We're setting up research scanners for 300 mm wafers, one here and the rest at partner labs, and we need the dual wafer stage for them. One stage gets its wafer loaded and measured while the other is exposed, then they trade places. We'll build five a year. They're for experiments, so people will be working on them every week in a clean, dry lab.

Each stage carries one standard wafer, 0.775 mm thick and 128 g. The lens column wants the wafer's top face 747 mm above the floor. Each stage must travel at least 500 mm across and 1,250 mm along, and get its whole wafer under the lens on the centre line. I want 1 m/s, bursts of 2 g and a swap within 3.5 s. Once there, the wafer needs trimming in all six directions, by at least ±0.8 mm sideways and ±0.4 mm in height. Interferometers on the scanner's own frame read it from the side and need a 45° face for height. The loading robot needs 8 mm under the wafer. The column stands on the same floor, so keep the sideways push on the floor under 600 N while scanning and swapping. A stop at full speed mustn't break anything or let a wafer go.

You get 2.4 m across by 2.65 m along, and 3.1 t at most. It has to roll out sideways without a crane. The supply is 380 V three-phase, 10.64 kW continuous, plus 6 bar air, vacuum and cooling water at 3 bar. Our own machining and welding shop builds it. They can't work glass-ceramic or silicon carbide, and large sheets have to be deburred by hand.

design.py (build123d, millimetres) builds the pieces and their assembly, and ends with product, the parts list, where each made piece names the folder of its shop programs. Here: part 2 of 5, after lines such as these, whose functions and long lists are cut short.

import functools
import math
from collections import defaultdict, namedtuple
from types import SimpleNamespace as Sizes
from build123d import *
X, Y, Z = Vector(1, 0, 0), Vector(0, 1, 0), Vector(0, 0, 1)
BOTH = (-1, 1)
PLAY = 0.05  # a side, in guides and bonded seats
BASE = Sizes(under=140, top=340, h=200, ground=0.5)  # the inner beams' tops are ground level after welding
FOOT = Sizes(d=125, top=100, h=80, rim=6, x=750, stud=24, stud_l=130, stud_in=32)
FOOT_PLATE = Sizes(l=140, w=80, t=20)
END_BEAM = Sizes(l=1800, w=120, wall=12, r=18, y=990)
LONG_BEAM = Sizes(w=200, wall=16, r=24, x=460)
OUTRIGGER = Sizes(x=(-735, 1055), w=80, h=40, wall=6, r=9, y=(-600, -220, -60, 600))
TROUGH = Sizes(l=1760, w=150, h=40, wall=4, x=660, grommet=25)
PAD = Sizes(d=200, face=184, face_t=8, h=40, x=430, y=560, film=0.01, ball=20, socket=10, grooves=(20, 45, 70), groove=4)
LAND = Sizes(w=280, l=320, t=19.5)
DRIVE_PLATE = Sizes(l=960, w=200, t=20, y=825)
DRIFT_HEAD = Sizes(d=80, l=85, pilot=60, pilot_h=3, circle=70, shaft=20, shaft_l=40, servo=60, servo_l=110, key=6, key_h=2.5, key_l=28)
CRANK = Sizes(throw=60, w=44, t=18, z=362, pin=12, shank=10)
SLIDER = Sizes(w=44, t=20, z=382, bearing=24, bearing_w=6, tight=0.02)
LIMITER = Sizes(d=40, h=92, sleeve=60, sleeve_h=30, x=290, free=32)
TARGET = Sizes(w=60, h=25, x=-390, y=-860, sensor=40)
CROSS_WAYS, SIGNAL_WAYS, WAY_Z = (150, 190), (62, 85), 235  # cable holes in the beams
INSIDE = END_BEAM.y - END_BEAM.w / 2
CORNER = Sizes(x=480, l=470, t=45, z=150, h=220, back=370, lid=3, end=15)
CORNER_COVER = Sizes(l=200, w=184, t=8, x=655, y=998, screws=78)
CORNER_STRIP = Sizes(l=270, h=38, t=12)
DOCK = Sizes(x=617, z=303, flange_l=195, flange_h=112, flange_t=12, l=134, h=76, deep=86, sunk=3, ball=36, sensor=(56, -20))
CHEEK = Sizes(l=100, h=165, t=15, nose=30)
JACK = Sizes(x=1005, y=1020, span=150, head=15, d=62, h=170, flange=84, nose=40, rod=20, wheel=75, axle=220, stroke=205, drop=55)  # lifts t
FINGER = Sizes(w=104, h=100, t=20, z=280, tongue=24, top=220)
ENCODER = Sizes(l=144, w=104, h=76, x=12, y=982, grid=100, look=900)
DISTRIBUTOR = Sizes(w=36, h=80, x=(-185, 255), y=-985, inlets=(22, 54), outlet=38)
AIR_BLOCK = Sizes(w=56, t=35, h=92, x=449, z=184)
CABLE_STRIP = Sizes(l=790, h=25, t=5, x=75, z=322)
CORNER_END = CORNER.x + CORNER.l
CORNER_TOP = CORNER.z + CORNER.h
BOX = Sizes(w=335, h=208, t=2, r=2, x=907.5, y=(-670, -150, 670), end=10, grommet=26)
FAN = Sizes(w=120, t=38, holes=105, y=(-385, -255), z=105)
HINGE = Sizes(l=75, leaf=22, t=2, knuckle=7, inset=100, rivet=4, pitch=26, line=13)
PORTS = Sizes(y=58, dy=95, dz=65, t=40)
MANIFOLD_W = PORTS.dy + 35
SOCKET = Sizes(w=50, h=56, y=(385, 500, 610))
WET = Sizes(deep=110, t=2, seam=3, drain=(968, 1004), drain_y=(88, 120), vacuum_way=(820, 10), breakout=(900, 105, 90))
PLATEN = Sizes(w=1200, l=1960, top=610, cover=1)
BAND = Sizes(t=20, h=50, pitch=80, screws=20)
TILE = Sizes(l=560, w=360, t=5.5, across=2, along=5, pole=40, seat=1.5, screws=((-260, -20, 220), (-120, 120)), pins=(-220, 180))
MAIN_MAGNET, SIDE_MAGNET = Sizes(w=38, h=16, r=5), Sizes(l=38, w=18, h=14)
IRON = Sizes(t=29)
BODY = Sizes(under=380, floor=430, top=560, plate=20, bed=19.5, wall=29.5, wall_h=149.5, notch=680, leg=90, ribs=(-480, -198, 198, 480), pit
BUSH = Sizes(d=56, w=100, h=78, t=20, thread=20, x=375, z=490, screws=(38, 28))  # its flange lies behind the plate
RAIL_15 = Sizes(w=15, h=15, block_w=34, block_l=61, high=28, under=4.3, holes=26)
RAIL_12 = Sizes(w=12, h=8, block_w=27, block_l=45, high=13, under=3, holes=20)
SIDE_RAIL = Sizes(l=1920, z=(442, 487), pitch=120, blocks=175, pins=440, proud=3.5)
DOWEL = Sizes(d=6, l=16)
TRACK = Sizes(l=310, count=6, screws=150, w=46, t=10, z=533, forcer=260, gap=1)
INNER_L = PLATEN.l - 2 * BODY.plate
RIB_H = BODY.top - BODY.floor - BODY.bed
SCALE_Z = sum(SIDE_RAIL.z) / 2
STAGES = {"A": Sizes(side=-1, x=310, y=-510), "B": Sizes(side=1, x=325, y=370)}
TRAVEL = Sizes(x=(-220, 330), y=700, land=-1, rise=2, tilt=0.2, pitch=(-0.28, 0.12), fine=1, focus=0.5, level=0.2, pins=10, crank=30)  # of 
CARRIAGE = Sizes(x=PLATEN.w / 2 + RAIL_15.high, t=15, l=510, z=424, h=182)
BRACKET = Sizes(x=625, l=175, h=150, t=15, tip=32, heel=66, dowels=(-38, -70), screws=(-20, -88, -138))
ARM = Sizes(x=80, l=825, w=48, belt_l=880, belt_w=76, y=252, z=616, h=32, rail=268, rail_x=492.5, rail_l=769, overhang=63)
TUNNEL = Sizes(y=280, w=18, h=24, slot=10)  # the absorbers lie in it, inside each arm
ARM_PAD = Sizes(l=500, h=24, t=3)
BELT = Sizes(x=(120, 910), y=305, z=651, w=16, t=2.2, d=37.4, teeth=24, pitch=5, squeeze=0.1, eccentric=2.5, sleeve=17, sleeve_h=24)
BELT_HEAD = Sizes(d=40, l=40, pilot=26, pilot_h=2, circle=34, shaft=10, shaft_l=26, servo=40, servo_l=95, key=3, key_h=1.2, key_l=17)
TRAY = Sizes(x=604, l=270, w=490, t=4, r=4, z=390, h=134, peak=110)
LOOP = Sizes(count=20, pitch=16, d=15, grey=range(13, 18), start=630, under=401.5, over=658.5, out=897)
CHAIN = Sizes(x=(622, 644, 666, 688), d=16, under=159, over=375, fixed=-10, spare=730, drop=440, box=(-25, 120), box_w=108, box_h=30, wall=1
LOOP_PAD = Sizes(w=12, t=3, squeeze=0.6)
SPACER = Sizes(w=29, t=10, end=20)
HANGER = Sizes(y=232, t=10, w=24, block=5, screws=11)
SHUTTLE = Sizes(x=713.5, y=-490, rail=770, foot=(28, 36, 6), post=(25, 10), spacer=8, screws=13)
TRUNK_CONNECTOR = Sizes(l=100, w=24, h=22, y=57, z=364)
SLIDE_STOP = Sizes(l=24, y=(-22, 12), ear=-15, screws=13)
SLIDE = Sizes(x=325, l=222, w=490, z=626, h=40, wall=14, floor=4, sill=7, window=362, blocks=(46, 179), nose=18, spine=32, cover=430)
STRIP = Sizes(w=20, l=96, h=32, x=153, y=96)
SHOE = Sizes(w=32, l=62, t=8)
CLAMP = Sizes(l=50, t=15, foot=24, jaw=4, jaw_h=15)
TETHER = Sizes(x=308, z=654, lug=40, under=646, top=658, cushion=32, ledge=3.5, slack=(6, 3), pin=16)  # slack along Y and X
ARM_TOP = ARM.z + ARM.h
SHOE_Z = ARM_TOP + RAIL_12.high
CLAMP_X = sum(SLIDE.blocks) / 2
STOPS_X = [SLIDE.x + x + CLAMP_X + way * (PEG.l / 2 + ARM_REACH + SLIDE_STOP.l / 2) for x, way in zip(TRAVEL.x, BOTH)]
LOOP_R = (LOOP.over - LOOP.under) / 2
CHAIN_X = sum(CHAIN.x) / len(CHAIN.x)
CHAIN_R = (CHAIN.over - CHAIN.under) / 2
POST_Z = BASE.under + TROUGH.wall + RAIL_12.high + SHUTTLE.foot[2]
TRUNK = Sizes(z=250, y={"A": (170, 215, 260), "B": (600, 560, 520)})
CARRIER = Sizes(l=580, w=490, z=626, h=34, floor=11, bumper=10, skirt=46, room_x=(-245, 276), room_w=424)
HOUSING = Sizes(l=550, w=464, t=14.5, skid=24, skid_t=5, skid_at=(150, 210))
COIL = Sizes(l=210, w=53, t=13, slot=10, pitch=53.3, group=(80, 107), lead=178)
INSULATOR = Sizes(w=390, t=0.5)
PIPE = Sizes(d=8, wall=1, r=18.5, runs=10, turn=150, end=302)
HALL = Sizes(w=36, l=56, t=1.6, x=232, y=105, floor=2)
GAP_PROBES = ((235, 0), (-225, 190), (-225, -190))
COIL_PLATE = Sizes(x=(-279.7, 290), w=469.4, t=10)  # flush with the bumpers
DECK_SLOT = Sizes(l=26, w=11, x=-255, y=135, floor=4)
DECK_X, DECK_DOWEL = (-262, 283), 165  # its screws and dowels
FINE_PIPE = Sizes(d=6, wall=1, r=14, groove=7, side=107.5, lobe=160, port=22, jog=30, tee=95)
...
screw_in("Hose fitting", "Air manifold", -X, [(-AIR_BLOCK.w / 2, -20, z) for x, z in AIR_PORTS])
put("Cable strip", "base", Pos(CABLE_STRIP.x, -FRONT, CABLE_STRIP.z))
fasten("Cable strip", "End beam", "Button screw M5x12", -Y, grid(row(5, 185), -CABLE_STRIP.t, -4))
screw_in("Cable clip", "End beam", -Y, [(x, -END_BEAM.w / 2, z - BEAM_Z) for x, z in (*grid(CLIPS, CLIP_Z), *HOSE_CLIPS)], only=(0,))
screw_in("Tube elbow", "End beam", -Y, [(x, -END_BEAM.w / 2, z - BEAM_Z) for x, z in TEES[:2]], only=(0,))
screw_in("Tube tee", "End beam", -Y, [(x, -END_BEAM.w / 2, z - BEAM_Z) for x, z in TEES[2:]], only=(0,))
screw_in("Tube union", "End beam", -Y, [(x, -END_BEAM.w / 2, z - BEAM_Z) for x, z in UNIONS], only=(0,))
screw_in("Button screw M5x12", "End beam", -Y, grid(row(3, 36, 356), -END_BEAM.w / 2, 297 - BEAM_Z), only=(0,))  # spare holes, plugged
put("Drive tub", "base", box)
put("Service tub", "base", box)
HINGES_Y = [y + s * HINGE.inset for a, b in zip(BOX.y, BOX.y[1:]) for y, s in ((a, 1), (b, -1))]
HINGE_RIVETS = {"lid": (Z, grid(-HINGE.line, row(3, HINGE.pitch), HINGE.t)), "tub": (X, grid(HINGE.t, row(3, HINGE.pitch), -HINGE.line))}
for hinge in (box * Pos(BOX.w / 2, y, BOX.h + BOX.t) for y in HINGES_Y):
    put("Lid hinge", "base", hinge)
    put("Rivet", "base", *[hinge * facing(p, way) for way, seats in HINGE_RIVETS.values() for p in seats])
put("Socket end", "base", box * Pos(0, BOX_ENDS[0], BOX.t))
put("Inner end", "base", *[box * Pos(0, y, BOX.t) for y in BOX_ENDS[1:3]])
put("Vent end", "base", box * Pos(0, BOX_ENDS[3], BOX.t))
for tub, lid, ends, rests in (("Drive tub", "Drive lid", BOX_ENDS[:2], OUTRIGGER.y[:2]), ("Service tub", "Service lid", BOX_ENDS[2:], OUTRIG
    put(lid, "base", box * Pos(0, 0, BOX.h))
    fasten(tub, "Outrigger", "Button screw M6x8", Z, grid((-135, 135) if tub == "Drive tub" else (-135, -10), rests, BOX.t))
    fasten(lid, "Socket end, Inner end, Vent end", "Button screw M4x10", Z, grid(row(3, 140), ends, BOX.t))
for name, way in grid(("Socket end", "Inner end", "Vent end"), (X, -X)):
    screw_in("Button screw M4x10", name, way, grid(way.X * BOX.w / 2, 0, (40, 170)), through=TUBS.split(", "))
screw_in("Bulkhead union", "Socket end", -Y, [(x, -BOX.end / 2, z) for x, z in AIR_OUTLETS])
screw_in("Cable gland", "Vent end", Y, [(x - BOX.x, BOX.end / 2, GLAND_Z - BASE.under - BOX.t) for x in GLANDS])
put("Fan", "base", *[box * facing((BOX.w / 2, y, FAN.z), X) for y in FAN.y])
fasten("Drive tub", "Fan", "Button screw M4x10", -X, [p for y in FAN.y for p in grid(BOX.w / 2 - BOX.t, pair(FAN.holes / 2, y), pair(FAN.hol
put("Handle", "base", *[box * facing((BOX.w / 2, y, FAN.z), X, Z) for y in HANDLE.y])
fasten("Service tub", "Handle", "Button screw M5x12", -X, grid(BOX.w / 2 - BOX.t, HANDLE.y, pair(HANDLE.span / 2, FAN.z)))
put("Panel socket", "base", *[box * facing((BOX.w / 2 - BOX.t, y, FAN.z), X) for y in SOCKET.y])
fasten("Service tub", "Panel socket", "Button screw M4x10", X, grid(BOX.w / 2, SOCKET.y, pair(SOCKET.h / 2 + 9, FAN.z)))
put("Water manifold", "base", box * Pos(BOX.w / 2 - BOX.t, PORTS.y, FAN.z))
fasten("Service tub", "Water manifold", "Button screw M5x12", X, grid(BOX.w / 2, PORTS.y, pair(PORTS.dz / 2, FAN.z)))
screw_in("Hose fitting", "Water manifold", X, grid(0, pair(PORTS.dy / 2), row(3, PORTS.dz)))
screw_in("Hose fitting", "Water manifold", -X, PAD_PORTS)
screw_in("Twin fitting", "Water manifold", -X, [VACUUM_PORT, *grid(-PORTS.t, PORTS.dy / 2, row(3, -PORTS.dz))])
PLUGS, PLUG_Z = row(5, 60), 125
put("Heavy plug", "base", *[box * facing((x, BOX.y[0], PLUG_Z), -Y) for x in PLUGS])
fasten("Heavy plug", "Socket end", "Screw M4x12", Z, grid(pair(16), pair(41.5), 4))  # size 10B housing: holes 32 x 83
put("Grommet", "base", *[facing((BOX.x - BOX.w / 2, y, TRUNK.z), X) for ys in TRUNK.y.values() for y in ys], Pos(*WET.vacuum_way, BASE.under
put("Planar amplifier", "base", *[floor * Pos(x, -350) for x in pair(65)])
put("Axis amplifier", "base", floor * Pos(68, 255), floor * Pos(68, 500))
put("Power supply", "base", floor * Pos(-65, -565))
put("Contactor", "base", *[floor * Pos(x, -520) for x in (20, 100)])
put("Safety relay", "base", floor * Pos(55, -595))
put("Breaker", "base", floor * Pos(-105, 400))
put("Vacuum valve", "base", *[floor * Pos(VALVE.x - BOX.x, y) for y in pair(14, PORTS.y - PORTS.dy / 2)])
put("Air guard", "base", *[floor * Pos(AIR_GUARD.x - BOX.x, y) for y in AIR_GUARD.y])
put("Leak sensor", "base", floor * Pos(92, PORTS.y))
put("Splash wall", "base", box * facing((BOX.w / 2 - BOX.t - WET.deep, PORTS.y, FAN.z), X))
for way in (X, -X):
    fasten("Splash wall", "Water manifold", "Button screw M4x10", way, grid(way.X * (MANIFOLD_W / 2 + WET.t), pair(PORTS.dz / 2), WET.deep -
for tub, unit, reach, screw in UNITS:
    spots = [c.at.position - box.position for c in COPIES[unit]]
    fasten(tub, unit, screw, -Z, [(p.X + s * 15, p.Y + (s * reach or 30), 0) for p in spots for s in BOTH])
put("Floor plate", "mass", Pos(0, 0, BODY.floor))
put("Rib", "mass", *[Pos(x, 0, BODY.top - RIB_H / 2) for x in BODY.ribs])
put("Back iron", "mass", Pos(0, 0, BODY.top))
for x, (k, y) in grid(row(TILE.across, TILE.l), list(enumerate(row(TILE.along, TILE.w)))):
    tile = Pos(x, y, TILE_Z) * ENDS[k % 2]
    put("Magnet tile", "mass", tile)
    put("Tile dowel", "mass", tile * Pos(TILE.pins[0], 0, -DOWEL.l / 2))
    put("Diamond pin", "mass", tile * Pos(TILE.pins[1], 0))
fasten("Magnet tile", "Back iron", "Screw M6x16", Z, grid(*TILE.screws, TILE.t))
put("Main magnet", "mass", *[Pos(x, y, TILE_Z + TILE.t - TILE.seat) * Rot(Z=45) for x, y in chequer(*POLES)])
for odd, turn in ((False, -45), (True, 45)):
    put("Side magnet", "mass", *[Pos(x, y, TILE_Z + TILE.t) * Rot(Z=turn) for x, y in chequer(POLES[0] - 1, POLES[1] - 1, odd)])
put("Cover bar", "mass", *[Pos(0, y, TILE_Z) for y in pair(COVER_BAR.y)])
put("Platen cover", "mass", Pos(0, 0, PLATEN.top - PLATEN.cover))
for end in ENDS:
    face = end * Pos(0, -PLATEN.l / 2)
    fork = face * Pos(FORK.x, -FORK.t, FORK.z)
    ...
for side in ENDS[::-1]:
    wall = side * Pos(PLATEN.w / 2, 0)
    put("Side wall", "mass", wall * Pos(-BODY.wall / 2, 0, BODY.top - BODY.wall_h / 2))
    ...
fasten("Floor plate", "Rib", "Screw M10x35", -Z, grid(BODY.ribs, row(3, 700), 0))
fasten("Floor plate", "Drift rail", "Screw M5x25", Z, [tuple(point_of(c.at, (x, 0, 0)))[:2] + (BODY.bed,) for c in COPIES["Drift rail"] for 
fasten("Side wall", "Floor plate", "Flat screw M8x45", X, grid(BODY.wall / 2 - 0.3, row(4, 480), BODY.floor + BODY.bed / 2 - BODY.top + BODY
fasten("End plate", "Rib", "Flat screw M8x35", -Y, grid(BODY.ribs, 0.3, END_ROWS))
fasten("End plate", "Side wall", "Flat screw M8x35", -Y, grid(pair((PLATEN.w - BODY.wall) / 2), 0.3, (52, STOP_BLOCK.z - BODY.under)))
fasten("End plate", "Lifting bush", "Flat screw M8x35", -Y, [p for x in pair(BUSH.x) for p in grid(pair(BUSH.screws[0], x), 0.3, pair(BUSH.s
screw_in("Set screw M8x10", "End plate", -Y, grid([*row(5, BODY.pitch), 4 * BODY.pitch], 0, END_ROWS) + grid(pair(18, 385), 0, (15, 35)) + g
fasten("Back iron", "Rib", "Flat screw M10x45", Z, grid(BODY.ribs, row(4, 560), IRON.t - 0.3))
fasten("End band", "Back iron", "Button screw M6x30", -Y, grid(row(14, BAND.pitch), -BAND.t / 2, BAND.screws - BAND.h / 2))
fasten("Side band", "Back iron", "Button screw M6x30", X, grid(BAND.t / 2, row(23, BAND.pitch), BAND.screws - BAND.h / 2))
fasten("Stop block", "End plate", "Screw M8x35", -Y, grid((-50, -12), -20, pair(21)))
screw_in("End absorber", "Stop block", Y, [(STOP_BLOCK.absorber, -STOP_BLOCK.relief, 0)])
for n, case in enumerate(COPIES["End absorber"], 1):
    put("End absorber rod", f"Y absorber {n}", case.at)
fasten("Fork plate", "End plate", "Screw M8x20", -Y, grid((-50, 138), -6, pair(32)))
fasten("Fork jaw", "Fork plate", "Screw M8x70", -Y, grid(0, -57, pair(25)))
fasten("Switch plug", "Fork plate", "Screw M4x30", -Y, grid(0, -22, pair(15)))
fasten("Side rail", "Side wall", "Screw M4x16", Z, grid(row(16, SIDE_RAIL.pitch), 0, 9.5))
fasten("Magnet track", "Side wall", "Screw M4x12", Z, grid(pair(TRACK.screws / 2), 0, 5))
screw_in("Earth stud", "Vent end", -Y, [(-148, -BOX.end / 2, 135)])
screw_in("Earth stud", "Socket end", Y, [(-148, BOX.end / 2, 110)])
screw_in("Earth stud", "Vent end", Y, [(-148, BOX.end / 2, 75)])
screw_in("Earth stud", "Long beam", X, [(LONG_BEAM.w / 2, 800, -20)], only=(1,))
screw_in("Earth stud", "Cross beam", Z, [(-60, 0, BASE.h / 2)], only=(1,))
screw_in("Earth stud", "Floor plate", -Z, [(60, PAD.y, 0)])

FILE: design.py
# Cable carriages, cable slides and stages
for name, s in STAGES.items():
    s.station = Pos(0, s.y) * Rot(Z=0 if s.side > 0 else 180)
    s.centre = s.station * Pos(s.x, 0)
    s.loop = LOOP.out + (s.x - STAGES["B"].x) / 2
    s.chain = (s.y + CHAIN.box[0] + CHAIN.fixed - CHAIN.spare) / 2
    at, body = s.station, f"carriage {name}"
    put("Side block", body, *[at * facing((PLATEN.w / 2, y, z), X) for z in SIDE_RAIL.z for y in pair(SIDE_RAIL.blocks)])
    put("Forcer", body, at * facing((CARRIAGE.x, 0, TRACK.z), -X))
    put("Scale read head", body, at * facing((CARRIAGE.x, 0, SCALE_Z), -X))
    put("Carriage plate", body, at * Pos(CARRIAGE.x, 0, CARRIAGE.z))
    put("Bracket", body, *[at * Pos(BRACKET.x, y, ARM.z) for y in pair((CARRIAGE.l + BRACKET.t) / 2)])
    put("Dowel", body, *[at * facing((CARRIAGE.x + CARRIAGE.t / 2, hand * (CARRIAGE.l - DOWEL.l) / 2, ARM.z + z), Y * hand) for hand, z in grid(BOTH, BRACKET.dowels)])
    put("Plain arm", body, at * Pos(ARM.x, -ARM.y, ARM.z))
    put("Belt arm", body, at * Pos(ARM.x, ARM.y, ARM.z))
    put("Arm pad", body, *[at * Pos(ARM.x + 6 + ARM_PAD.l / 2, y, ARM.z + ARM.h / 2) for y in pair(ARM.y - ARM_PAD.t / 2)])
    put("Arm rail", body, at * Pos(ARM.rail_x, -ARM.rail, ARM_TOP))
    put("Long arm rail", body, at * Pos(ARM.rail_x, ARM.rail, ARM_TOP))
    put("Belt motor", body, at * Pos(BELT.x[1], BELT.y, ARM_TOP - 8) * Rot(Z=-90))
    put("Belt shaft", f"pulley {name}", at * Pos(BELT.x[1], BELT.y, ARM_TOP - 8))
    put("Pulley", f"pulley {name}", at * Pos(BELT.x[1], BELT.y, BELT.z))
    put("Idler", f"idler {name}", at * Pos(BELT.x[0], BELT.y, BELT.z))
    put("Idler stud", body, at * Pos(BELT.x[0], BELT.y, ARM_TOP))
    put("Belt", body, at * Pos(sum(BELT.x) / 2, BELT.y, BELT.z))
    put("Loop tray", body, at * Pos(TRAY.x, 0, TRAY.z) * Rot(Z=-90))
    put("Loop terminal", body, at * Pos(TRAY.x, 0, TRAY.z + TRAY.t))
    put("Chain terminal", body, Pos(s.side * CHAIN_X, s.y, TRAY.z))
    put("Trunk connector", body, Pos(s.side * CHAIN_X, s.y + TRUNK_CONNECTOR.y, TRUNK_CONNECTOR.z))
    put("Cable clamp", "base", Pos(s.side * CHAIN_X, CHAIN.fixed + 24, BASE.under + TROUGH.wall))
    put("Cable clamp", body, facing((s.side * CHAIN_X, s.y + CHAIN.box[0] - CHAIN.clamp / 2 - 0.5, TRAY.z), -Z))
    put("Loop pad", body, at * Pos(CARRIAGE.x + CARRIAGE.t - LOOP_PAD.w / 2, 0, LOOP.under + LOOP.d / 2 - LOOP_PAD.squeeze))
    put("Slide stop", body, *[at * facing((x, hand * TUNNEL.y, ARM.z + TUNNEL.h / 2), Z * -way * hand, X * -way) for hand in BOTH for x, way in zip(STOPS_X, BOTH)])

    at, body = s.centre * Pos(SLIDE.x, 0), f"slide {name}"
    put("Slide body", body, at * Pos(0, 0, SLIDE.z))
    put("Slide cover", body, at * Pos(0, 0, SLIDE.z + SLIDE.h))
    put("Loop pad", body, at * Pos(SLIDE.l - SLIDE.wall / 2, 0, LOOP.over - LOOP.d / 2 + LOOP_PAD.squeeze - LOOP_PAD.t))
    put("Terminal block", body, *[at * Pos(STRIP.x, y, SLIDE.z + SLIDE.floor) for y in pair(STRIP.y)])
    for y, x in grid(pair(ARM.rail), SLIDE.blocks):
        put("Arm block", body, at * Pos(x, y, ARM_TOP))
        put("Shoe", body, at * Pos(x, y, SHOE_Z) * Rot(Z=180 * (y < 0)))
    put("Belt clamp", body, at * Pos(CLAMP_X, SLIDE.w / 2, SHOE_Z))
    put("Striker", body, at * Pos(CLAMP_X, -SLIDE.w / 2, SHOE_Z) * Rot(Z=180))
    put("Belt jaw", body, at * Pos(CLAMP_X, BELT.y - BELT.d / 2 - BELT.squeeze, SHOE_Z))
    put("Joint ball", f"tether {name}", s.centre * Pos(TETHER.x, 0, TETHER.z))

    # Each rolling loop pushes its spacer along, and slides through it; a rail block of its own keeps the spacer at the crown
    at, body = s.station * Pos(s.loop, 0), f"X bend {name}"
    put("Arm block", body, at * Pos(HANGER.block, ARM.rail, ARM_TOP))
    put("Shoe", body, at * Pos(HANGER.block, ARM.rail, SHOE_Z))
    put("Loop hanger", body, at * Pos(0, HANGER.y, LOOP.under + LOOP_R))
    put("Loop spacer", body, at * Pos(LOOP_R, 0, LOOP.under + LOOP_R))
    at, body = Pos(s.side * SHUTTLE.x, s.chain - CHAIN_R) * ENDS[s.side < 0], f"Y bend {name}"
    put("Trough rail", "base", Pos(s.side * SHUTTLE.x, SHUTTLE.y, BASE.under + TROUGH.wall) * Rot(Z=90))
    put("Trough block", body, Pos(at.position.X, at.position.Y, BASE.under + TROUGH.wall) * Rot(Z=90))
    put("Post foot", body, at * Pos(0, 0, POST_Z))
    put("Chain post", body, at * Pos(0, 0, POST_Z))
    put("Chain spacer", body, at * Pos(CHAIN_X - SHUTTLE.x, 0, CHAIN.under + CHAIN_R))

    at, body = s.centre, f"carrier {name}"
    put("Carrier", body, at * Pos(0, 0, CARRIER.z))
    put("Joint ring", body, at * Pos(TETHER.x, 0, TETHER.z))
    put("Tether cushion", body, at * Pos(TETHER.x, 0, TETHER.z))
    put("Side bumper", body, *[at * end * Pos(0, -CARRIER.w / 2, DECK_Z) for end in ENDS])
    put("Nose bumper", body, at * Rot(Z=-90) * Pos(0, -CARRIER.l / 2, DECK_Z))
    put("Coil housing", body, at * Pos(0, 0, HOUSING_Z))
    put("Coarse coil", body, *[at * p for y in row(3, COIL.pitch, COIL.group[1]) for p in pinwheel(COIL.group[0], y, CARRIER.z - INSULATOR.t - COIL.t)])
    put("Coil insulator", body, at * Pos(0, 0, CARRIER.z - INSULATOR.t))
    put("Cooler potting", body, at * Pos(0, 0, CARRIER.z))
    put("Cooling pipe", body, at * Pos(0, 0, PIPE_Z))
    put("Water union", body, *[at * facing((PIPE.end, y, PIPE_Z), X) for y in pair(PIPE_Y)])
    put("Hall board", body, *[at * Pos(x, y, HOUSING_Z + HALL.floor) for x, y in grid(pair(HALL.x), pair(HALL.y))])
    put("Skid", body, *[at * Pos(x, y, PLATEN.top - TRAVEL.land) for x, y in grid(*map(pair, HOUSING.skid_at))])
    put("Coil plate", body, at * Pos(0, 0, DECK_Z))
    put("Plate potting", body, at * Pos(0, 0, DECK_Z))
    put("Fine pipe", body, at * Pos(0, 0, FINE_PIPE_Z))
    put("Fine union", body, *[at * facing((PIPE.end, y, FINE_PIPE_Z), X) for y in pair(FINE_PIPE.port)])
    put("Dowel", body, at * Pos(DECK_X[1], DECK_DOWEL, DECK_Z - DOWEL.l / 2))
    put("Diamond pin", body, at * Pos(DECK_X[1], -DECK_DOWEL, DECK_Z) * Rot(Z=90))
    put("Fine coil", body, *[at * p for p in pinwheel(*FINE_COIL.at, DECK_Z)])
    put("Table stop", body, *[at * p * Pos(YOKE.posts / 2, 0) for p in pinwheel(*FINE_COIL.at, DECK_Z + COIL_PLATE.t)])
    put("Coil former", body, *[at * Pos(x, y, FLOOR_Z) for x, y in LIFTS])
    put("Lift coil", body, *[at * Pos(x, y, FLOOR_Z + LIFT.former) for x, y in LIFTS])
    put("Pin actuator", body, at * Pos(PINS.actuator, 0, FLOOR_Z))
    put("Pin actuator slide", f"pins {name}", at * Pos(PINS.actuator, 0, PINS.z))
    put("Pin ring", f"pins {name}", at * Pos(0, 0, PINS.z))
    put("Lift pin", f"pins {name}", *[at * Pos(p) for p in ring(PINS.r, 3, 0, PINS.z)])

    # Three gravity compensators carry the table: in each, ring magnets take 35 N, and the regulated air under the plunger 60 N.
    # Nothing in them touches: air at 5.3 bar rises through seat, key, pot and plunger, and leaves as a film on the key's faces and flanks, in the bush and over the ball
    for leg, place in legs_of(name):
        spot = at * Pos(*place)
        put("Key seat", body, spot * Pos(0, 0, FLOOR_Z - KEY_SEAT.sunk))
        put("Cross key", f"key {leg}", spot * Pos(0, 0, KEY_Z))
        put("Compensator pot", f"pot {leg}", spot * Pos(0, 0, POT_Z))
        put("Air bush", f"pot {leg}", spot * Pos(0, 0, POT_Z + POT.ledge - POT.bush_l))
        put("Outer ring magnet", f"pot {leg}", spot * Pos(0, 0, POT_Z + POT.h - POT.ring_h))
        put("Plunger", f"plunger {leg}", spot * Pos(0, 0, POT_Z + POT.ledge + POT.free))
        put("Inner ring magnet", f"plunger {leg}", spot * Pos(0, 0, POT_Z + POT.h - POT.ring_h - POT.free))
        put("Air ball", f"plunger {leg}", spot * Pos(0, 0, PIVOT_Z))
        put("Air seat", f"table {name}", spot * Pos(0, 0, PIVOT_Z))
        put("Seat cap", f"table {name}", spot * facing((0, 0, PIVOT_Z + AIR_BALL.seat_h + SEAT_CAP.roof), -Z))

    body = f"table {name}"
    put("Mover plate", body, at * Pos(0, 0, MOVER.z))
    for motor in [at * p for p in pinwheel(*FINE_COIL.at)]:
        put("Upper yoke", body, motor * Pos(0, 0, UPPER_YOKE_Z))
        put("Lower yoke", body, motor * Pos(0, 0, LOWER_YOKE_Z))
        put("Upper magnet", body, *[motor * Pos(0, y, UPPER_YOKE_Z - FINE_MAGNET.t) for y in pair(FINE_MAGNET.apart / 2)])
        put("Lower magnet", body, *[motor * Pos(0, y, LOWER_YOKE_Z + YOKE.t) for y in pair(FINE_MAGNET.apart / 2)])
        put("Yoke spacer", body, *[motor * Pos(x, 0, LOWER_YOKE_Z + YOKE.t) for x in pair(YOKE.posts / 2)])
    for p in [(x, y, MOVER.z) for x, y in LIFTS]:
        put("Lift cup", body, at * facing(p, -Z))
        put("Lift magnet", body, at * facing(p, -Z) * Pos(0, 0, LIFT.roof))
        put("Pole disc", body, at * facing(p, -Z) * Pos(0, 0, LIFT.roof + LIFT.magnet_h))
    put("Mirror table", body, at * Pos(0, 0, TABLE_Z))
    put("Angle mirror", body, at * Pos(TABLE.l / 2, 0, TABLE_Z + 1))
    put("Table sensor", body, *[at * Pos(x, y, MARK_Z) for x, y in grid(*map(pair, TABLE.sensor_at))])
    put("Chuck", body, at * Pos(0, 0, CHUCK_Z))

BLOCK_HOLES = [p for y in pair(SIDE_RAIL.blocks) for z in SIDE_RAIL.z for p in grid(pair(RAIL_15.holes / 2, y), pair(RAIL_15.holes / 2, z - CARRIAGE.z))]
fasten("Carriage plate", "Side block", "Screw M4x20", X, [(CARRIAGE.t, y, z) for y, z in BLOCK_HOLES])
fasten("Carriage plate", "Forcer", "Screw M5x20", X, grid(CARRIAGE.t, pair(80), pair(12, TRACK.z - CARRIAGE.z)))
fasten("Carriage plate", "Scale read head", "Screw M4x20", X, grid(CARRIAGE.t, pair(20), SCALE_Z - CARRIAGE.z))
for way, only in ((-Y, (0, 2)), (Y, (1, 3))):
    fasten("Bracket", "Carriage plate", "Screw M6x30", way, grid(CARRIAGE.x + CARRIAGE.t / 2 - BRACKET.x, way.Y * BRACKET.t / 2, BRACKET.screws), only)
for arm, hand in (("Plain arm", -1), ("Belt arm", 1)):
    fasten(arm, "Bracket", "Screw M6x35", Z, grid(row(3, 60, BRACKET.x + 95 - ARM.x), hand * ((CARRIAGE.l + BRACKET.t) / 2 - ARM.y), ARM.h - 9))
    fasten(arm, "Slide stop", "Flat screw M5x30", Z, [p for x in STOPS_X for p in grid(pair(SLIDE_STOP.screws / 2, x - ARM.x), hand * (TUNNEL.y + SLIDE_STOP.ear - ARM.y), ARM.h - 0.3)])
screw_in("Arm absorber", "Slide stop", X, [(SLIDE_STOP.l / 2, 0, 0)])
for n, case in enumerate(COPIES["Arm absorber"], 1):
    put("Arm absorber rod", f"X absorber {n}", case.at)
fasten("Arm rail", "Plain arm", "Screw M3x10", Z, grid(row(8, 100), 0, 3.5))
fasten("Long arm rail", "Belt arm", "Screw M3x10", Z, grid([*row(8, 100), 425], 0, 3.5))
fasten("Loop spacer", "Loop hanger", "Screw M4x20", -Z, grid(pair(HANGER.screws / 2), HANGER.y, -SPACER.t / 2))
fasten("Trough rail", "Trough", "Screw M3x8", Z, grid(row(5, 175), 0, 3.5))
fasten("Post foot", "Trough block", "Screw M3x10", Z, grid(pair(RAIL_12.holes / 2), pair(RAIL_12.holes / 2), 0))
fasten("Post foot", "Chain post", "Flat screw M4x16", -Z, grid(pair(SHUTTLE.screws / 2), 0, 0.3 - SHUTTLE.foot[2]))
fasten("Chain spacer", "Chain post", "Screw M4x16", Z, grid(pair(SHUTTLE.screws / 2, SHUTTLE.x - CHAIN_X), 0, SHUTTLE.spacer / 2))
fasten("Belt arm", "Belt motor", "Screw M4x10", Z, [(BELT.x[1] - ARM.x + x, BELT.y - ARM.y + y, ARM.h - 3.2) for x, y in ring(BELT_HEAD.circle / 2, 4, 45)])
screw_in("Set screw M5x8", "Pulley", X, [(BELT_HEAD.shaft / 2 + BELT_HEAD.key_h + 8, 0, BELT.w / 2)])
fasten("Idler stud", "Belt arm", "Screw M6x35", Z, [(0, BELT.eccentric, BELT.sleeve_h)])
fasten("Loop tray", "Carriage plate", "Button screw M5x45", -Z, grid(pair(225) + pair(172), CARRIAGE.x + CARRIAGE.t / 2 - TRAY.x, 0), through=("Loop terminal",))
for k, s in enumerate(STAGES.values()):
    fasten("Chain terminal", "Loop tray", "Screw M4x25", -Z, grid(47 * s.side, (CHAIN.box[0] + 7, CHAIN.box[1] - 7), -21), only=(k,))
    fasten("Chain terminal", "Loop terminal", "Screw M4x35", -Z, grid(-47 * s.side, (CHAIN.box[0] + 7, CHAIN.box[1] - 7), -21), only=(k,), through=("Loop tray",))
fasten("Chain terminal", "Trunk connector", "Button screw M3x8", -Z, grid(0, pair(40, TRUNK_CONNECTOR.y), -CHAIN.box_h))
fasten("Cable clamp", "Trough, Loop tray", "Screw M3x35", Z, grid(pair(22), 0, CHAIN.clamp_h))
screw_in("Cable gland", "Carriage plate", X, [(CARRIAGE.t, 0, z - CARRIAGE.z) for z in (TRACK.z, SCALE_Z)])
# Earth studs, on masked spots of each carriage, slide, carrier, coil plate and mover
screw_in("Earth stud", "Carriage plate", X, [(CARRIAGE.t, 210, 36)])
screw_in("Earth stud", "Slide body", -Y, [(62, SLIDE.cover / 2 - 10, 22)])
screw_in("Earth stud", "Carrier", X, [(CARRIER.l / 2, 188, 22)])
screw_in("Earth stud", "Coil plate", X, [(COIL_PLATE.x[1], 215, COIL_PLATE.t / 2)])
screw_in("Earth stud", "Mover plate", X, [(MOVER.x[1], 180, MOVER.t / 2 - 0.5)])
fasten("Shoe", "Arm block", "Screw M3x8", Z, grid(pair(RAIL_12.holes / 2), pair(RAIL_12.holes / 2), 4.5))
fasten("Shoe", "Slide body, Loop hanger", "Screw M4x12", Z, grid(pair(8), -36, 3.5))
fasten("Belt clamp", "Slide body", "Screw M6x20", Z, grid(pair(15), -12, 8))
fasten("Striker", "Slide body", "Flat screw M5x20", Z, grid(pair(15), -12, SHOE.t - 0.3))
for hand in BOTH:
    screw_in("Tube tee", "Slide body", Z, [(FINE_PIPE.tee, hand * PIPE_Y, SLIDE.floor)], along=X * -hand)
fasten("Belt jaw", "Belt clamp", "Screw M3x10", Y, grid(pair(16), CLAMP.jaw, CLAMP.jaw_h - 4))
fasten("Terminal block", "Slide body", "Screw M4x30", Z, grid(0, pair(40), 30 - SLIDE.floor))
fasten("Slide cover", "Slide body", "Button screw M4x10", Z, grid((7, SLIDE.l - 7), pair(190), 2))
screw_in("Tether pin", "Slide body", Z, [(TETHER.x - SLIDE.x, 0, SLIDE.nose)])
screw_in("Air fitting", "Carrier", X, grid(CARRIER.l / 2, AIR_LINES, JUMPER_Z + 6 - CARRIER.z))
screw_in("Stage socket", "Carrier", X, grid(CARRIER.l / 2, POWER_LINES, JUMPER_Z - CARRIER.z))
screw_in("Signal socket", "Carrier", X, grid(CARRIER.l / 2, SIGNAL_LINES, JUMPER_Z - CARRIER.z))
# The air goes through the three key seats in turn: (seat, port, the way that the elbow's tube leaves)
for seat, port, way in ((2, -1, X), (2, 1, -X), (0, 1, Y), (0, -1, -Y), (1, -1, -X)):
    screw_in("Air elbow", "Key seat", Z, [(0, port * KEY_SEAT.ports, KEY_SEAT.t)], only=(seat, seat + 3), along=way.cross(Z))
screw_in("Air plug", "Key seat", Z, [(0, KEY_SEAT.ports, KEY_SEAT.t)], only=(1, 4))
screw_in("Air fitting", "Chuck", -Z, [(*VACUUM.port, 0)])
screw_in("Gap probe", "Carrier", Z, [(x, y, CARRIER.floor + 6) for x, y in GAP_PROBES])
fasten("Side bumper", "Carrier", "Screw M5x12", -Y, grid(row(4, 160), 6, -17))
fasten("Nose bumper", "Carrier", "Screw M5x12", -Y, grid(row(4, 120), 6, -17))
fasten("Coil housing", "Carrier", "Screw M4x16", -Z, grid(row(3, 265), pair(223), 6) + grid((-265, 250), 0, 6))
fasten("Skid", "Coil housing", "Flat screw M4x12", -Z, [(0, 0, 1)])
fasten("Coil plate", "Carrier", "Screw M5x12", Z, grid(DECK_X[0], pair(DECK_SLOT.y), DECK_SLOT.floor) + grid(DECK_X[1], row(3, 200), DECK_SLOT.floor))
screw_in("Height probe", "Coil plate", Z, [tuple(p.position) for p in pinwheel(*PROBE_AT, COIL_PLATE.t)])
screw_in("Position detector", "Coil plate", Z, [tuple(p.position) for p in pinwheel(*DETECTOR_AT, COIL_PLATE.t)[:3]])
fasten("Coil former", "Carrier", "Screw M4x10", Z, grid(0, pair(LIFT.screws), 4))
fasten("Pin actuator", "Carrier", "Screw M3x10", Z, grid(17, pair(7), 4))
fasten("Pin actuator slide", "Pin ring", "Button screw M3x6", Z, [(-20, 0, PINS.ring_t + 2.5)])
fasten("Mover plate", "Lower yoke", "Screw M4x40", Z, [tuple(point_of(p, (x, 0, 0))) for p in pinwheel(*FINE_COIL.at, MOVER.t) for x in pair(YOKE.posts / 2)], through=("Upper yoke",))
fasten("Mover plate", "Lift cup", "Flat screw M4x16", Z, [(x, y, MOVER.t) for x, y in LIFTS])
fasten("Mover plate", "Seat cap", "Button screw M4x20", -Z, [(x + u, y + v, 0) for x, y in COMPENSATORS for u, v in ring((SEAT_CAP.d + SEAT_CAP.bore) / 4, 4, 45)])
fasten("Mirror table", "Mover plate", "Screw M5x40", Z, [(RIBS_X[i], RIBS_Y[j], 31) for i, j in ((1, 2), (2, 4), (3, 1), (4, 3))])
fasten("Chuck", "Mirror table", "Flat screw M4x12", Z, grid(pair(CHUCK.screws), RIBS_Y[2:4], CHUCK.t - 0.6))


# ---------------------------------------------------------------- Features
Hole = namedtuple("Hole", "kind at way d depth through thread spare", defaults=(False, 0, 0))
HOLES, UNDRILLED, PROFILES = {}, {}, {}


def span(size):
    """From and to; a single number is a length about the origin."""
    return sorted(size) if isinstance(size, (tuple, list)) else pair(size / 2)


def pad(sketch, plane, reach, mode=Mode.ADD):
    """Extrudes a sketch between two coordinates of the axis that is square to the plane."""
    low, high = span(reach)
    way = Vector(*map(abs, plane.z_dir))
    extrude(Pos(way * low) * (plane * sketch.sketch_local), high - low, dir=way, mode=mode)


def slab(x, y, z, r=0, plane=Plane.XY, mode=Mode.ADD):
    """A rectangle on the plane, with corner radius r, extruded."""
    u, v, reach = (x, y, z) if plane.z_dir.Z else (x, z, y) if plane.z_dir.Y else (y, z, x)
    (u0, u1), (v0, v1) = span(u), span(v)
    with BuildSketch(mode=Mode.PRIVATE) as outline:
        with Locations(((u0 + u1) / 2, (v0 + v1) / 2)):
            RectangleRounded(u1 - u0, v1 - v0, r) if r else Rectangle(u1 - u0, v1 - v0)
    pad(outline, plane, reach, mode)


def pocket(x, y, z, r=0, plane=Plane.XY):
    slab(x, y, z, r, plane, Mode.SUBTRACT)


def disc(d, reach, at=((0, 0),), plane=Plane.XY, mode=Mode.ADD):
    with BuildSketch(mode=Mode.PRIVATE) as outline:
        with Locations(*at):
            Circle(d / 2)
    pad(outline, plane, reach, mode)


def recess(d, reach, at=((0, 0),), plane=Plane.XY):
    disc(d, reach, at, plane, Mode.SUBTRACT)


def prism(corners, plane, reach, r=0, mode=Mode.ADD):
    with BuildSketch(mode=Mode.PRIVATE) as outline:
        Polygon(*corners, align=None)
        if r:
            fillet(outline.vertices(), r)
    pad(outline, plane, reach, mode)


def hexagon(flats, reach, mode=Mode.ADD):
    prism(ring(flats / math.sqrt(3), 6), Plane.XY, reach, mode=mode)


def racetrack(length, width, reach, slot=0, at=(Pos(),), plane=Plane.XY, mode=Mode.ADD):
    """A round-ended bar; with slot, a band of even width round that slot."""
    with BuildSketch(mode=Mode.PRIVATE) as outline:
        with Locations(*at):
            SlotOverall(length, width)
            if slot:
                SlotOverall(length - width + slot, slot, mode=Mode.SUBTRACT)
    pad(outline, plane, reach, mode)


def turned(corners, piece=None):
    """Revolves a half section of (radius, z) about z."""
    PROFILES[piece] = corners
    with BuildSketch(Plane.XZ, mode=Mode.PRIVATE) as half:
        Polygon(*corners, align=None)
    revolve(half.sketch, Axis.Z)


def drilled(at, way, d, depth, through=False):
    return Hole("drill", Vector(at), way, d, depth, through)

def reamed(at, way, d, depth, through=False, spare=1):
    """spare: how much deeper a blind one is drilled than reamed."""
    return Hole("ream", Vector(at), way, d, depth, through, spare=spare)


def bored(at, way, d, depth, through=False):
    return Hole("bore", Vector(at), way, d, depth, through)


def tapped(at, way, d, depth, through=False):
    return Hole("tap", Vector(at), way, d, depth if through else depth + 2 * PITCH[d], through, depth)


def wall_at(solid, seat, way, reach):
    """Where a screw's axis first enters the solid and leaves it again, measured from its seat."""
    marks = sorted({round((p - seat).dot(way), 3) for p, _ in solid.find_intersection_points(Axis(seat, way))})
    walls = [(a, b) for a, b in zip(marks[::2], marks[1::2]) if b > 0.01 and a < reach - 0.01]
    return walls[0] if walls else None


def screw_holes(piece, solid):
    """The clearance holes, counterbores and tapped holes that the screws of all its copies ask of a piece."""
    found, bounds = {}, solid.bounding_box()
    for fixing in (f for f in FIXINGS if piece in f.held or piece in f.into):
        d, length = thread_of(piece_of(fixing.copy))
        for copy in COPIES[piece]:
            local = copy.at.inverse() * fixing.copy.at
            seat, way = local.position, Vector(*(round(v) for v in way_of(local, -Z)))
            tip = seat + way * length
            if any(max(a, b) < low or min(a, b) > high for a, b, low, high in zip(seat, tip, bounds.min, bounds.max)):
                continue
            if not (wall := wall_at(solid, seat, way, length)):
                continue
            (enter, leave), mouth = wall, seat + way * wall[0]
            if piece in fixing.into:
                thread = math.ceil(length - enter + 2 * PITCH[d])
                through = thread + 2 * PITCH[d] + POINT * d + 1.5 > leave - enter
                new = [tapped(mouth, way, d, leave - enter if through else thread, through)]
            else:
                new = [drilled(mouth, way, CLEAR[d], leave - enter, True)]
                if fixing.copy.name.startswith("Flat") and enter < d / 2:
                    new.append(Hole("sink", mouth, way, 2.24 * d - 2 * enter, 1.12 * d - enter))
                elif enter < -0.01:
                    new.append(Hole("counterbore", mouth, way, COUNTERBORE[d], -enter))
            for hole in new:
                middle = hole.at + hole.way * hole.depth / 2
                found.setdefault((hole.kind, hole.d, *(round(v + 0.013, 1) for v in middle)), hole)
    return list(found.values())


def hole_section(hole):
    """Half section of a hole, from its mouth inward; reamed and bored seats have a lead-in."""
    r, depth = hole.d / 2, hole.depth
    if hole.kind == "sink":
        return [(0, 0), (r, 0), (0, r)]
    if hole.kind == "tap" and not hole.through:
        core = CORE[hole.d] / 2
        return [(0, 0), (r, 0), (r, hole.thread), (core, hole.thread), (core, depth), (0, depth + 2 * POINT * core)]
    mouth = [(r + 0.3, 0), (r, 0.3)] if hole.kind in ("ream", "bore") else [(r, 0)]
    if hole.kind == "ream" and not hole.through:
        return [(0, 0), *mouth, (r, depth), *grid(r - 0.1, sorted({depth, depth + hole.spare})), (0, depth + hole.spare + 2 * POINT * (r - 0.1))]
    return [(0, 0), *mouth, (r, depth), (0, depth + POINT * hole.d * (hole.kind == "drill" and not hole.through))]


def holes(builder, piece, *others):
    """The last feature of a piece: its screw holes, and any others."""
    UNDRILLED[piece] = builder.part
    HOLES[piece] = [*screw_holes(piece, builder.part), *others]
    cutters = []
    for hole in HOLES[piece]:
        half = Face(Wire.make_polygon([(r, 0, z) for r, z in hole_section(hole)]))
        cutters.append(facing(hole.at, hole.way) * Solid.revolve(half, 360, Axis.Z))
    if cutters:
        add(cutters, mode=Mode.SUBTRACT)


def box_tube(piece, length, w, h, wall, r, plane, *others, ground=0):
    with BuildPart() as tube:
        with BuildSketch(mode=Mode.PRIVATE) as section:
            RectangleRounded(w, h, r)
            RectangleRounded(w - 2 * wall, h - 2 * wall, r - wall, mode=Mode.SUBTRACT)
        pad(section, plane, length)
        if ground:
            split(bisect_by=Plane.XY.offset(h / 2 - ground), keep=Keep.BOTTOM)
        holes(tube, piece, *others)
    return tube.part


def channel(w, h, t, r, length):
    """Sheet folded to a U along y, standing on z = 0."""
    slab(w, length, (0, h + 2 * (r + t)), r + t, Plane.XZ)
    pocket(w - 2 * t, length, (t, h + 2 * r), r, Plane.XZ)
    pocket(w, length, (h, h + 2 * (r + t)))


# ---------------------------------------------------------------- Base
def cable_ways(places):
    return [drilled((x, s * END_BEAM.w / 2, WAY_Z - BEAM_Z), Y * -s, 18, END_BEAM.wall, True) for x in places for s in BOTH]


def make_end_beam():
    studs = [drilled((x, 0, -BASE.h / 2), Z, CLEAR[FOOT.stud], END_BEAM.wall, True) for x in pair(FOOT.x)]
    return box_tube("End beam", END_BEAM.l, END_BEAM.w, BASE.h, END_BEAM.wall, END_BEAM.r, Plane.YZ, *studs, *cable_ways(SIGNAL_WAYS))


def make_long_beam():
    ways = [drilled((s * LONG_BEAM.w / 2, y, TRUNK.z - BEAM_Z), X * -s, 25, LONG_BEAM.wall, True) for s in BOTH for y in TRUNK.y["A"]]
    return box_tube("Long beam", 2 * INSIDE, LONG_BEAM.w, BASE.h, LONG_BEAM.wall, LONG_BEAM.r, Plane.XZ, *ways, ground=BASE.ground)


def make_cross_beam():
    return box_tube("Cross beam", 2 * LONG_BEAM.x - LONG_BEAM.w, END_BEAM.w, BASE.h, END_BEAM.wall, END_BEAM.r, Plane.YZ, *cable_ways(SIGNAL_WAYS + CROSS_WAYS), ground=BASE.ground)


def make_outrigger():
    return box_tube("Outrigger", OUTRIGGER.x, OUTRIGGER.w, OUTRIGGER.h, OUTRIGGER.wall, OUTRIGGER.r, Plane.YZ)


def make_foot_plate():
    with BuildPart() as plate:
        slab(FOOT_PLATE.l, FOOT_PLATE.w, (0, FOOT_PLATE.t), 10)
        holes(plate, "Foot plate", tapped((0, 0, FOOT_PLATE.t), -Z, FOOT.stud, FOOT_PLATE.t, True))
    return plate.part


def make_foot():
    with BuildPart() as foot:
        turned([(0, 0), (FOOT.d / 2 - 1, 0), (FOOT.d / 2, 1), (FOOT.d / 2, FOOT.rim), (FOOT.top / 2, FOOT.h), (0, FOOT.h)], "Foot")
        holes(foot, "Foot", tapped((0, 0, FOOT.h), -Z, FOOT.stud, FOOT.stud_in + 6))
    return foot.part


def make_trough():
    with BuildPart() as trough:
        slab(TROUGH.w, TROUGH.l, (0, TROUGH.h))
        pocket(TROUGH.w - 2 * TROUGH.wall, TROUGH.l, (TROUGH.wall, TROUGH.h))
        holes(trough, "Trough", *[drilled((x, CHAIN.drop, TROUGH.wall), -Z, TROUGH.grommet, TROUGH.wall, True) for x in pair(TROUGH.x - CHAIN.x[0])])
    return trough.part


def make_land():
    with BuildPart() as land:
        slab(LAND.w, LAND.l, (0, LAND.t), 10)
        holes(land, "Land")
    return land.part


def make_pad_body():
    """Air goes in at the side and down into narrow grooves; the porous face is bonded on all the land between them."""
    with BuildPart() as body:
        disc(PAD.d, (1, PAD.h))
        pocket((PAD.d / 2 - 2, PAD.d), PAD.d, (0, PAD.h))
        recess(PAD.face + 2 * PLAY, (0, PAD.face_t))
        with BuildSketch(Plane.XY.offset(PAD.face_t)):
            for r in PAD.grooves[::-1]:
                Circle(r + PAD.groove / 2)
                Circle(r - PAD.groove / 2, mode=Mode.SUBTRACT)
            Rectangle(2 * PAD.grooves[-1], PAD.groove)
        extrude(amount=1, mode=Mode.SUBTRACT)
        holes(body, "Pad body", drilled((0, 0, PAD.h), -Z, PAD.ball + 0.25, PAD.socket),
              drilled((PAD.d / 2 - 2, 0, 20), -X, 4, 32), drilled((PAD.grooves[-1], 0, PAD.face_t + 1), Z, 3, 12))
    return body.part


def make_drive_plate():
    with BuildPart() as plate:
        slab(DRIVE_PLATE.l, DRIVE_PLATE.w, (0, DRIVE_PLATE.t), 10)
        recess(40, (0, DRIVE_PLATE.t))
        holes(plate, "Drive plate", bored((0, 0, 0), Z, DRIFT_HEAD.pilot + PLAY, DRIFT_HEAD.pilot_h + 0.5))
    return plate.part


def make_crank():
    with BuildPart() as crank:
        slab(CRANK.w, (-CRANK.w / 2, CRANK.throw + 14), (0, CRANK.t), 12)
        holes(crank, "Crank", reamed((0, 0, CRANK.t), -Z, DRIFT_HEAD.shaft, CRANK.t, True), reamed((0, CRANK.throw, CRANK.t), -Z, CRANK.shank, CRANK.t, True))
        pocket((0, DRIFT_HEAD.shaft / 2 + 2.8), DRIFT_HEAD.key, (0, CRANK.t))  # keyway, DIN 6885
    return crank.part


def make_crank_pin():
    shank, seat, top = CRANK.shank / 2 + 0.02, CRANK.pin / 2 + 0.003, SLIDER.z - CRANK.z - CRANK.t
    with BuildPart() as pin:
        turned([(0, -16), (shank - 0.4, -16), (shank, -15), (shank, 0), (7.5, 0), (7.5, top), (seat, top), (seat, top + 7), (seat - 0.6, top + 8), (0, top + 8)], "Crank pin")
    return pin.part


def make_slider():
    with BuildPart() as slider:
        slab(SLIDER.w, SLIDER.w, (0, SLIDER.t), 4)
        recess(SLIDER.bearing - 3, (0, 10))
        holes(slider, "Slider", bored((0, 0, 0), Z, SLIDER.bearing - SLIDER.tight, SLIDER.bearing_w))  # N7 seat of a 6901 bearing
    return slider.part


def make_switch_target():
    with BuildPart() as target:
        slab(TARGET.w, TARGET.w, (0, TARGET.h))
        holes(target, "Switch target")
    return target.part


def make_limiter_post():
    """The rubber sleeve is stretched over its top."""
    r, ledge, bore = LIMITER.d / 2 + 0.5, LIMITER.h - LIMITER.sleeve_h, CLEAR[12] / 2
    with BuildPart() as post:
        turned([(bore, 0), (r + 5.5, 0), (r + 6.5, 1), (r + 6.5, ledge), (r, ledge), (r, LIMITER.h - 1), (r - 1, LIMITER.h), (bore, LIMITER.h)], "Limiter post")
    return post.part


# ---------------------------------------------------------------- Corner units
def corner_plate(piece, hand):
    spare = [tapped((hand * x, -CORNER.t, z), Y, 6, 12) for x, z in ((282, 134), (318, 134), (300, 116), (300, 152), (438, 140), (452, 124))]
    with BuildPart() as plate:
        slab((0, hand * CORNER.l), (-CORNER.t, 0), (0, CORNER.h))
        holes(plate, piece, *spare)
    return plate.part


def make_corner_plate_right():
    return corner_plate("Corner plate right", 1)


def make_corner_plate_left():
    return corner_plate("Corner plate left", -1)


def make_corner_back():
    with BuildPart() as plate:
        slab(CORNER.back, (0, CORNER.t), (CORNER.z - BEAM_Z, CORNER_TOP - BEAM_Z))
        holes(plate, "Corner back")
    return plate.part


def make_corner_lid():
    deep = END_BEAM.w + 2 * CORNER.t
    with BuildPart() as lid:
        prism([(0, 0), (CORNER.l, 0), (CORNER.l, deep), (CORNER.l - CORNER.back, deep), (0, CORNER.t)], Plane.XY, CORNER.lid, 3)
        holes(lid, "Corner lid")
    return lid.part


def make_corner_cover():
    with BuildPart() as cover:
        slab(CORNER_COVER.l, CORNER_COVER.w, (0, CORNER_COVER.t), 4)
        holes(cover, "Corner cover")
    return cover.part


def make_corner_end():
    with BuildPart() as plate:
        slab((0, CORNER.end), JACK.span - 2 * CHEEK.t, CHEEK.h)
        holes(plate, "Corner end")
    return plate.part


def make_corner_strip():
    with BuildPart() as strip:
        slab(CORNER_STRIP.l, (-CORNER_STRIP.t, 0), CORNER_STRIP.h)
        holes(strip, "Corner strip")
    return strip.part


def make_dock_flange():
    with BuildPart() as flange:
        slab(DOCK.flange_l, (-DOCK.flange_t, 0), DOCK.flange_h, 6, Plane.XZ)
        pocket(DOCK.l + 4 * PLAY, (-DOCK.flange_t, DOCK.sunk - DOCK.flange_t), DOCK.h + 4 * PLAY, 5.5, Plane.XZ)
        holes(flange, "Dock flange")
    return flange.part


def make_dock_block():
    with BuildPart() as block:
        slab(DOCK.l, (-DOCK.deep, 0), DOCK.h, 6, Plane.XZ)
        pocket(44, (-DOCK.deep, 22 - DOCK.deep), (DOCK.h / 2 - 18, DOCK.h), 11, Plane.XZ)
        holes(block, "Dock block", *[drilled(p, Z, CORE[8], DOCK.h, True) for p in DOCK_SENSORS])
    return block.part


def make_jack_cheek():
    with BuildPart() as cheek:
        prism([(0, 0), (0, -CHEEK.h), (CHEEK.l - CHEEK.nose, -CHEEK.h), (CHEEK.l, CHEEK.nose - CHEEK.h), (CHEEK.l, 0)], Plane.XZ, CHEEK.t)
        holes(cheek, "Jack cheek")
    return cheek.part


def make_jack_head():
    with BuildPart() as head:
        slab((CORNER_END - JACK.x, CORNER_END + CHEEK.l - JACK.x), JACK.span, (0, JACK.head), 4)
        recess(JACK.nose + 0.2, (0, JACK.head))
        holes(head, "Jack head")
    return head.part


# ---------------------------------------------------------------- Fittings of the end beams
def make_finger():
    half, tongue = FINGER.w / 2, FINGER.tongue / 2
    with BuildPart() as finger:
        right = [(half, 0), (half, FINGER.h), (tongue, FINGER.h), (tongue, FINGER.top)]
        prism(right + [(-x, z) for x, z in right[::-1]], Plane.XZ, 2 * FINGER.t, 11)
        pocket(FINGER.w, (0, FINGER.t), (0, FINGER.h + 20))
        holes(finger, "Finger")
    return finger.part


def make_encoder_housing():
    with BuildPart() as housing:
        slab(ENCODER.l, ENCODER.w, (0, ENCODER.h), 4)
        pocket(ENCODER.l - 40, ENCODER.w - 24, (0, 56), 12)
        holes(housing, "Encoder housing")
    return housing.part


def make_distributor():
    with BuildPart() as block:
        slab(DISTRIBUTOR.w, DISTRIBUTOR.w, (0, DISTRIBUTOR.h))
        holes(block, "Distributor", drilled((DISTRIBUTOR.w / 2, -8, DISTRIBUTOR.outlet), -X, CORE[5], DISTRIBUTOR.w, True),
              drilled((0, -8, DISTRIBUTOR.h), -Z, CORE[8], DISTRIBUTOR.h - DISTRIBUTOR.inlets[0] + 2))
    return block.part


def make_air_manifold():
    with BuildPart() as block:
        slab(AIR_BLOCK.w, (-AIR_BLOCK.t, 0), (0, AIR_BLOCK.h))
        down = [drilled((x, -20, AIR_BLOCK.h), -Z, 8, AIR_BLOCK.h - z + 2) for x, z in AIR_PORTS]
        across = [drilled((-AIR_BLOCK.w / 2, -20, z), X, 8, AIR_BLOCK.w / 2 + x + 2) for x, z in AIR_PORTS]
        holes(block, "Air manifold", *down, *across)  # ports G1/4
    return block.part


def make_cable_strip():
    with BuildPart() as strip:
        slab(CABLE_STRIP.l, (-CABLE_STRIP.t, 0), CABLE_STRIP.h)
        holes(strip, "Cable strip")
    return strip.part


# ---------------------------------------------------------------- Side box
OUTER_WALL, INNER_WALL = (BOX.w / 2 - BOX.t, BOX.w / 2), (-BOX.w / 2, BOX.t - BOX.w / 2)


def rivet_holes(leaf, hinges):
    way, seats = HINGE_RIVETS[leaf]
    return [drilled(Vector(p) + (BOX.w / 2, y, BOX.t + BOX.h * (leaf == "tub")) - way * HINGE.t, -way, HINGE.rivet + 0.1, BOX.t, True) for y in hinges for p in seats]


def make_drive_tub():
    with BuildPart() as tub:
        channel(BOX.w, BOX.h, BOX.t, BOX.r, BOX.y[:2])
        recess(FAN.w - 6, OUTER_WALL, grid(FAN.y, FAN.z), Plane.YZ)  # 120 mm fans, holes 105 apart
        holes(tub, "Drive tub", *rivet_holes("tub", HINGES_Y[:2]))
    return tub.part

def make_service_tub():
    with BuildPart() as tub:
        channel(BOX.w, BOX.h, BOX.t, BOX.r, BOX.y[1:])
        recess(24, OUTER_WALL, grid(pair(PORTS.dy / 2, PORTS.y), row(3, PORTS.dz, FAN.z)), Plane.YZ)
        for y in SOCKET.y:
            pocket(OUTER_WALL, pair(SOCKET.w / 2, y), pair(SOCKET.h / 2, FAN.z), 2, Plane.YZ)
        recess(BOX.grommet, INNER_WALL, grid(TRUNK.y["A"] + TRUNK.y["B"], TRUNK.z - BASE.under), Plane.YZ)
        pocket([x - BOX.x for x in WET.drain], WET.drain_y, (0, BOX.t), 6)  # the water tubes leave here, and so does a leak
        recess(BOX.grommet, (0, BOX.t), [(WET.vacuum_way[0] - BOX.x, WET.vacuum_way[1])])
        holes(tub, "Service tub", *rivet_holes("tub", HINGES_Y[2:]))
    return tub.part


def box_end():
    half, top, corner = BOX.w / 2 - BOX.t, BOX.h - BOX.t, BOX.r + 1
    prism([(corner - half, 0), (half - corner, 0), (half, corner), (half, top), (-half, top), (-half, corner)], Plane.XZ, BOX.end)


def make_socket_end():
    with BuildPart() as end:
        box_end()
        for x in PLUGS:
            pocket(pair(17.5, x), BOX.end, pair(30, PLUG_Z - BOX.t), 5, Plane.XZ)  # cut-out for a size 10B housing
        holes(end, "Socket end")
    return end.part


def make_inner_end():
    with BuildPart() as end:
        box_end()
        pocket(BOX.w - 60, BOX.end, (25, BOX.h - 25), 15, Plane.XZ)
        holes(end, "Inner end")
    return end.part


def make_vent_end():
    with BuildPart() as end:
        box_end()
        racetrack(120, 10, BOX.end, at=grid(pair(72), row(6, 22, 88)), plane=Plane.XZ, mode=Mode.SUBTRACT)  # air outlet
        holes(end, "Vent end")
    return end.part


def make_drive_lid():
    with BuildPart() as lid:
        slab(BOX.w, (BOX.y[0] + 0.5, BOX.y[1] - 0.5), (0, BOX.t), 2)
        for x in pair(80):
            pocket(pair(40, x), pair(BOX.end - 2, BOX.y[0]), (0, BOX.t), 2)
        holes(lid, "Drive lid", *rivet_holes("lid", HINGES_Y[:2]), *[drilled((-110, y, BOX.t), -Z, 5, BOX.t, True) for y in pair(45, sum(BOX.y[:2]) / 2)])
    return lid.part


def make_service_lid():
    with BuildPart() as lid:
        slab(BOX.w, (BOX.y[1] + 0.5, BOX.y[2] - 0.5), (0, BOX.t), 2)
        holes(lid, "Service lid", *rivet_holes("lid", HINGES_Y[2:]))
    return lid.part


def make_water_manifold():
    with BuildPart() as block:
        slab((-PORTS.t, 0), MANIFOLD_W, 2 * PORTS.dz + 30)
        ways = [drilled(p, -X, 8, PORTS.t, True) for p in grid(0, pair(PORTS.dy / 2), row(3, PORTS.dz))]
        holes(block, "Water manifold", *ways)  # ports G1/4
    return block.part


def make_splash_wall():
    """Shuts the manifold's fittings off from the electrics, floor to lid; its seams and holes take a bead of sealant"""
    ways = [(x, -PORTS.dz, TUBE) for x in pair(7, -PORTS.dy / 2)] + grid(-PORTS.dy / 2, (0, PORTS.dz), 8) + [(0, PORTS.dz + 20, 4)]
    with BuildPart() as wall:
        channel(MANIFOLD_W + 2 * WET.t, WET.deep - WET.seam, WET.t, BOX.r, BOX.h - BOX.t - 1)
        holes(wall, "Splash wall", *[drilled((x, y, 0), Z, d + 0.5, WET.t, True) for x, y, d in ways])
    return wall.part


# ---------------------------------------------------------------- Balance mass
def make_floor_plate():
    window = LIMITER.sleeve / 2 + LIMITER.free
    with BuildPart() as plate:
        slab(PLATEN.w - 2 * BODY.wall, INNER_L, (0, BODY.bed))
        for x, y in grid(pair(LIMITER.x), pair(DRIVE_PLATE.y)):
            pocket(pair(window, x), pair(window, y), (0, BODY.bed), LIMITER.sleeve / 2)
        holes(plate, "Floor plate", *[tapped(p, -Z, 24, BODY.bed, True) for p in grid(pair(PAD.x), pair(PAD.y), BODY.bed)])
    return plate.part


def make_rib():
    with BuildPart() as rib:
        slab(BODY.plate, INNER_L, RIB_H)
        holes(rib, "Rib")
    return rib.part


def make_side_wall():
    with BuildPart() as wall:
        slab(BODY.wall, INNER_L, BODY.wall_h)
        holes(wall, "Side wall", *[reamed((BODY.wall / 2, y, z - BODY.top + BODY.wall_h / 2), -X, DOWEL.d, DOWEL.l - SIDE_RAIL.proud + 1, spare=0) for y, z in RAIL_PINS])
    return wall.part


def make_end_plate():
    top, notch, leg = BODY.top - BODY.under, BODY.notch / 2, BODY.notch / 2 + BODY.leg
    right = [(notch, BODY.floor - BODY.under), (notch, 0), (leg, 0), (leg, top - BODY.wall_h), (PLATEN.w / 2, top - BODY.wall_h), (PLATEN.w / 2, top - 1)]
    with BuildPart() as plate:
        prism(right + [(-x, z) for x, z in right[::-1]], Plane.XZ, (0, BODY.plate), 2)
        recess(BUSH.d + 1.5, (0, BODY.plate), grid(pair(BUSH.x), BUSH.z - BODY.under), Plane.XZ)
        holes(plate, "End plate")
    return plate.part


def make_lifting_bush():
    """Goes in from behind the end plate. Four carry the balance mass, 390 kg each."""
    with BuildPart() as bush:
        slab(BUSH.w, BUSH.h, (-BODY.plate - BUSH.t, -BODY.plate), 6)
        disc(BUSH.d, (-BODY.plate, 0))
        holes(bush, "Lifting bush", tapped((0, 0, 0), -Z, BUSH.thread, BODY.plate + BUSH.t, True))  # takes an M20 eye bolt, DIN 580
    return bush.part


def make_back_iron():
    pins = [c.at.position for c in COPIES["Tile dowel"] + COPIES["Diamond pin"] if c.body == "mass"]
    with BuildPart() as iron:
        slab(PLATEN.w - 2 * BAND.t, INNER_L, (0, IRON.t))
        holes(iron, "Back iron", *[reamed((p.X, p.Y, IRON.t), -Z, DOWEL.d, DOWEL.l / 2 + 1, spare=0) for p in pins])
    return iron.part


TILE_SEATS = [(x, y) for x, y in chequer(TILE.l // TILE.pole + 2, TILE.w // TILE.pole + 2) if abs(x) < TILE.l / 2 or abs(y) < TILE.w / 2]
TILE_SEAT = Sizes(w=MAIN_MAGNET.w + 0.4, r=MAIN_MAGNET.r - 0.5)


def make_magnet_tile():
    """A ground steel plate with a shallow seat for each of its 63 main magnets, and for the corners of its neighbours' magnets."""
    with BuildPart() as tile:
        slab(TILE.l - 0.8, TILE.w - 0.8, (0, TILE.t))
        with BuildSketch(Plane.XY.offset(TILE.t)):
            with Locations(*TILE_SEATS):
                RectangleRounded(TILE_SEAT.w, TILE_SEAT.w, TILE_SEAT.r, rotation=45)
        extrude(amount=-TILE.seat, mode=Mode.SUBTRACT)
        holes(tile, "Magnet tile", *[reamed((x, 0, TILE.t), -Z, DOWEL.d + 0.03, TILE.t, True) for x in TILE.pins])
    return tile.part
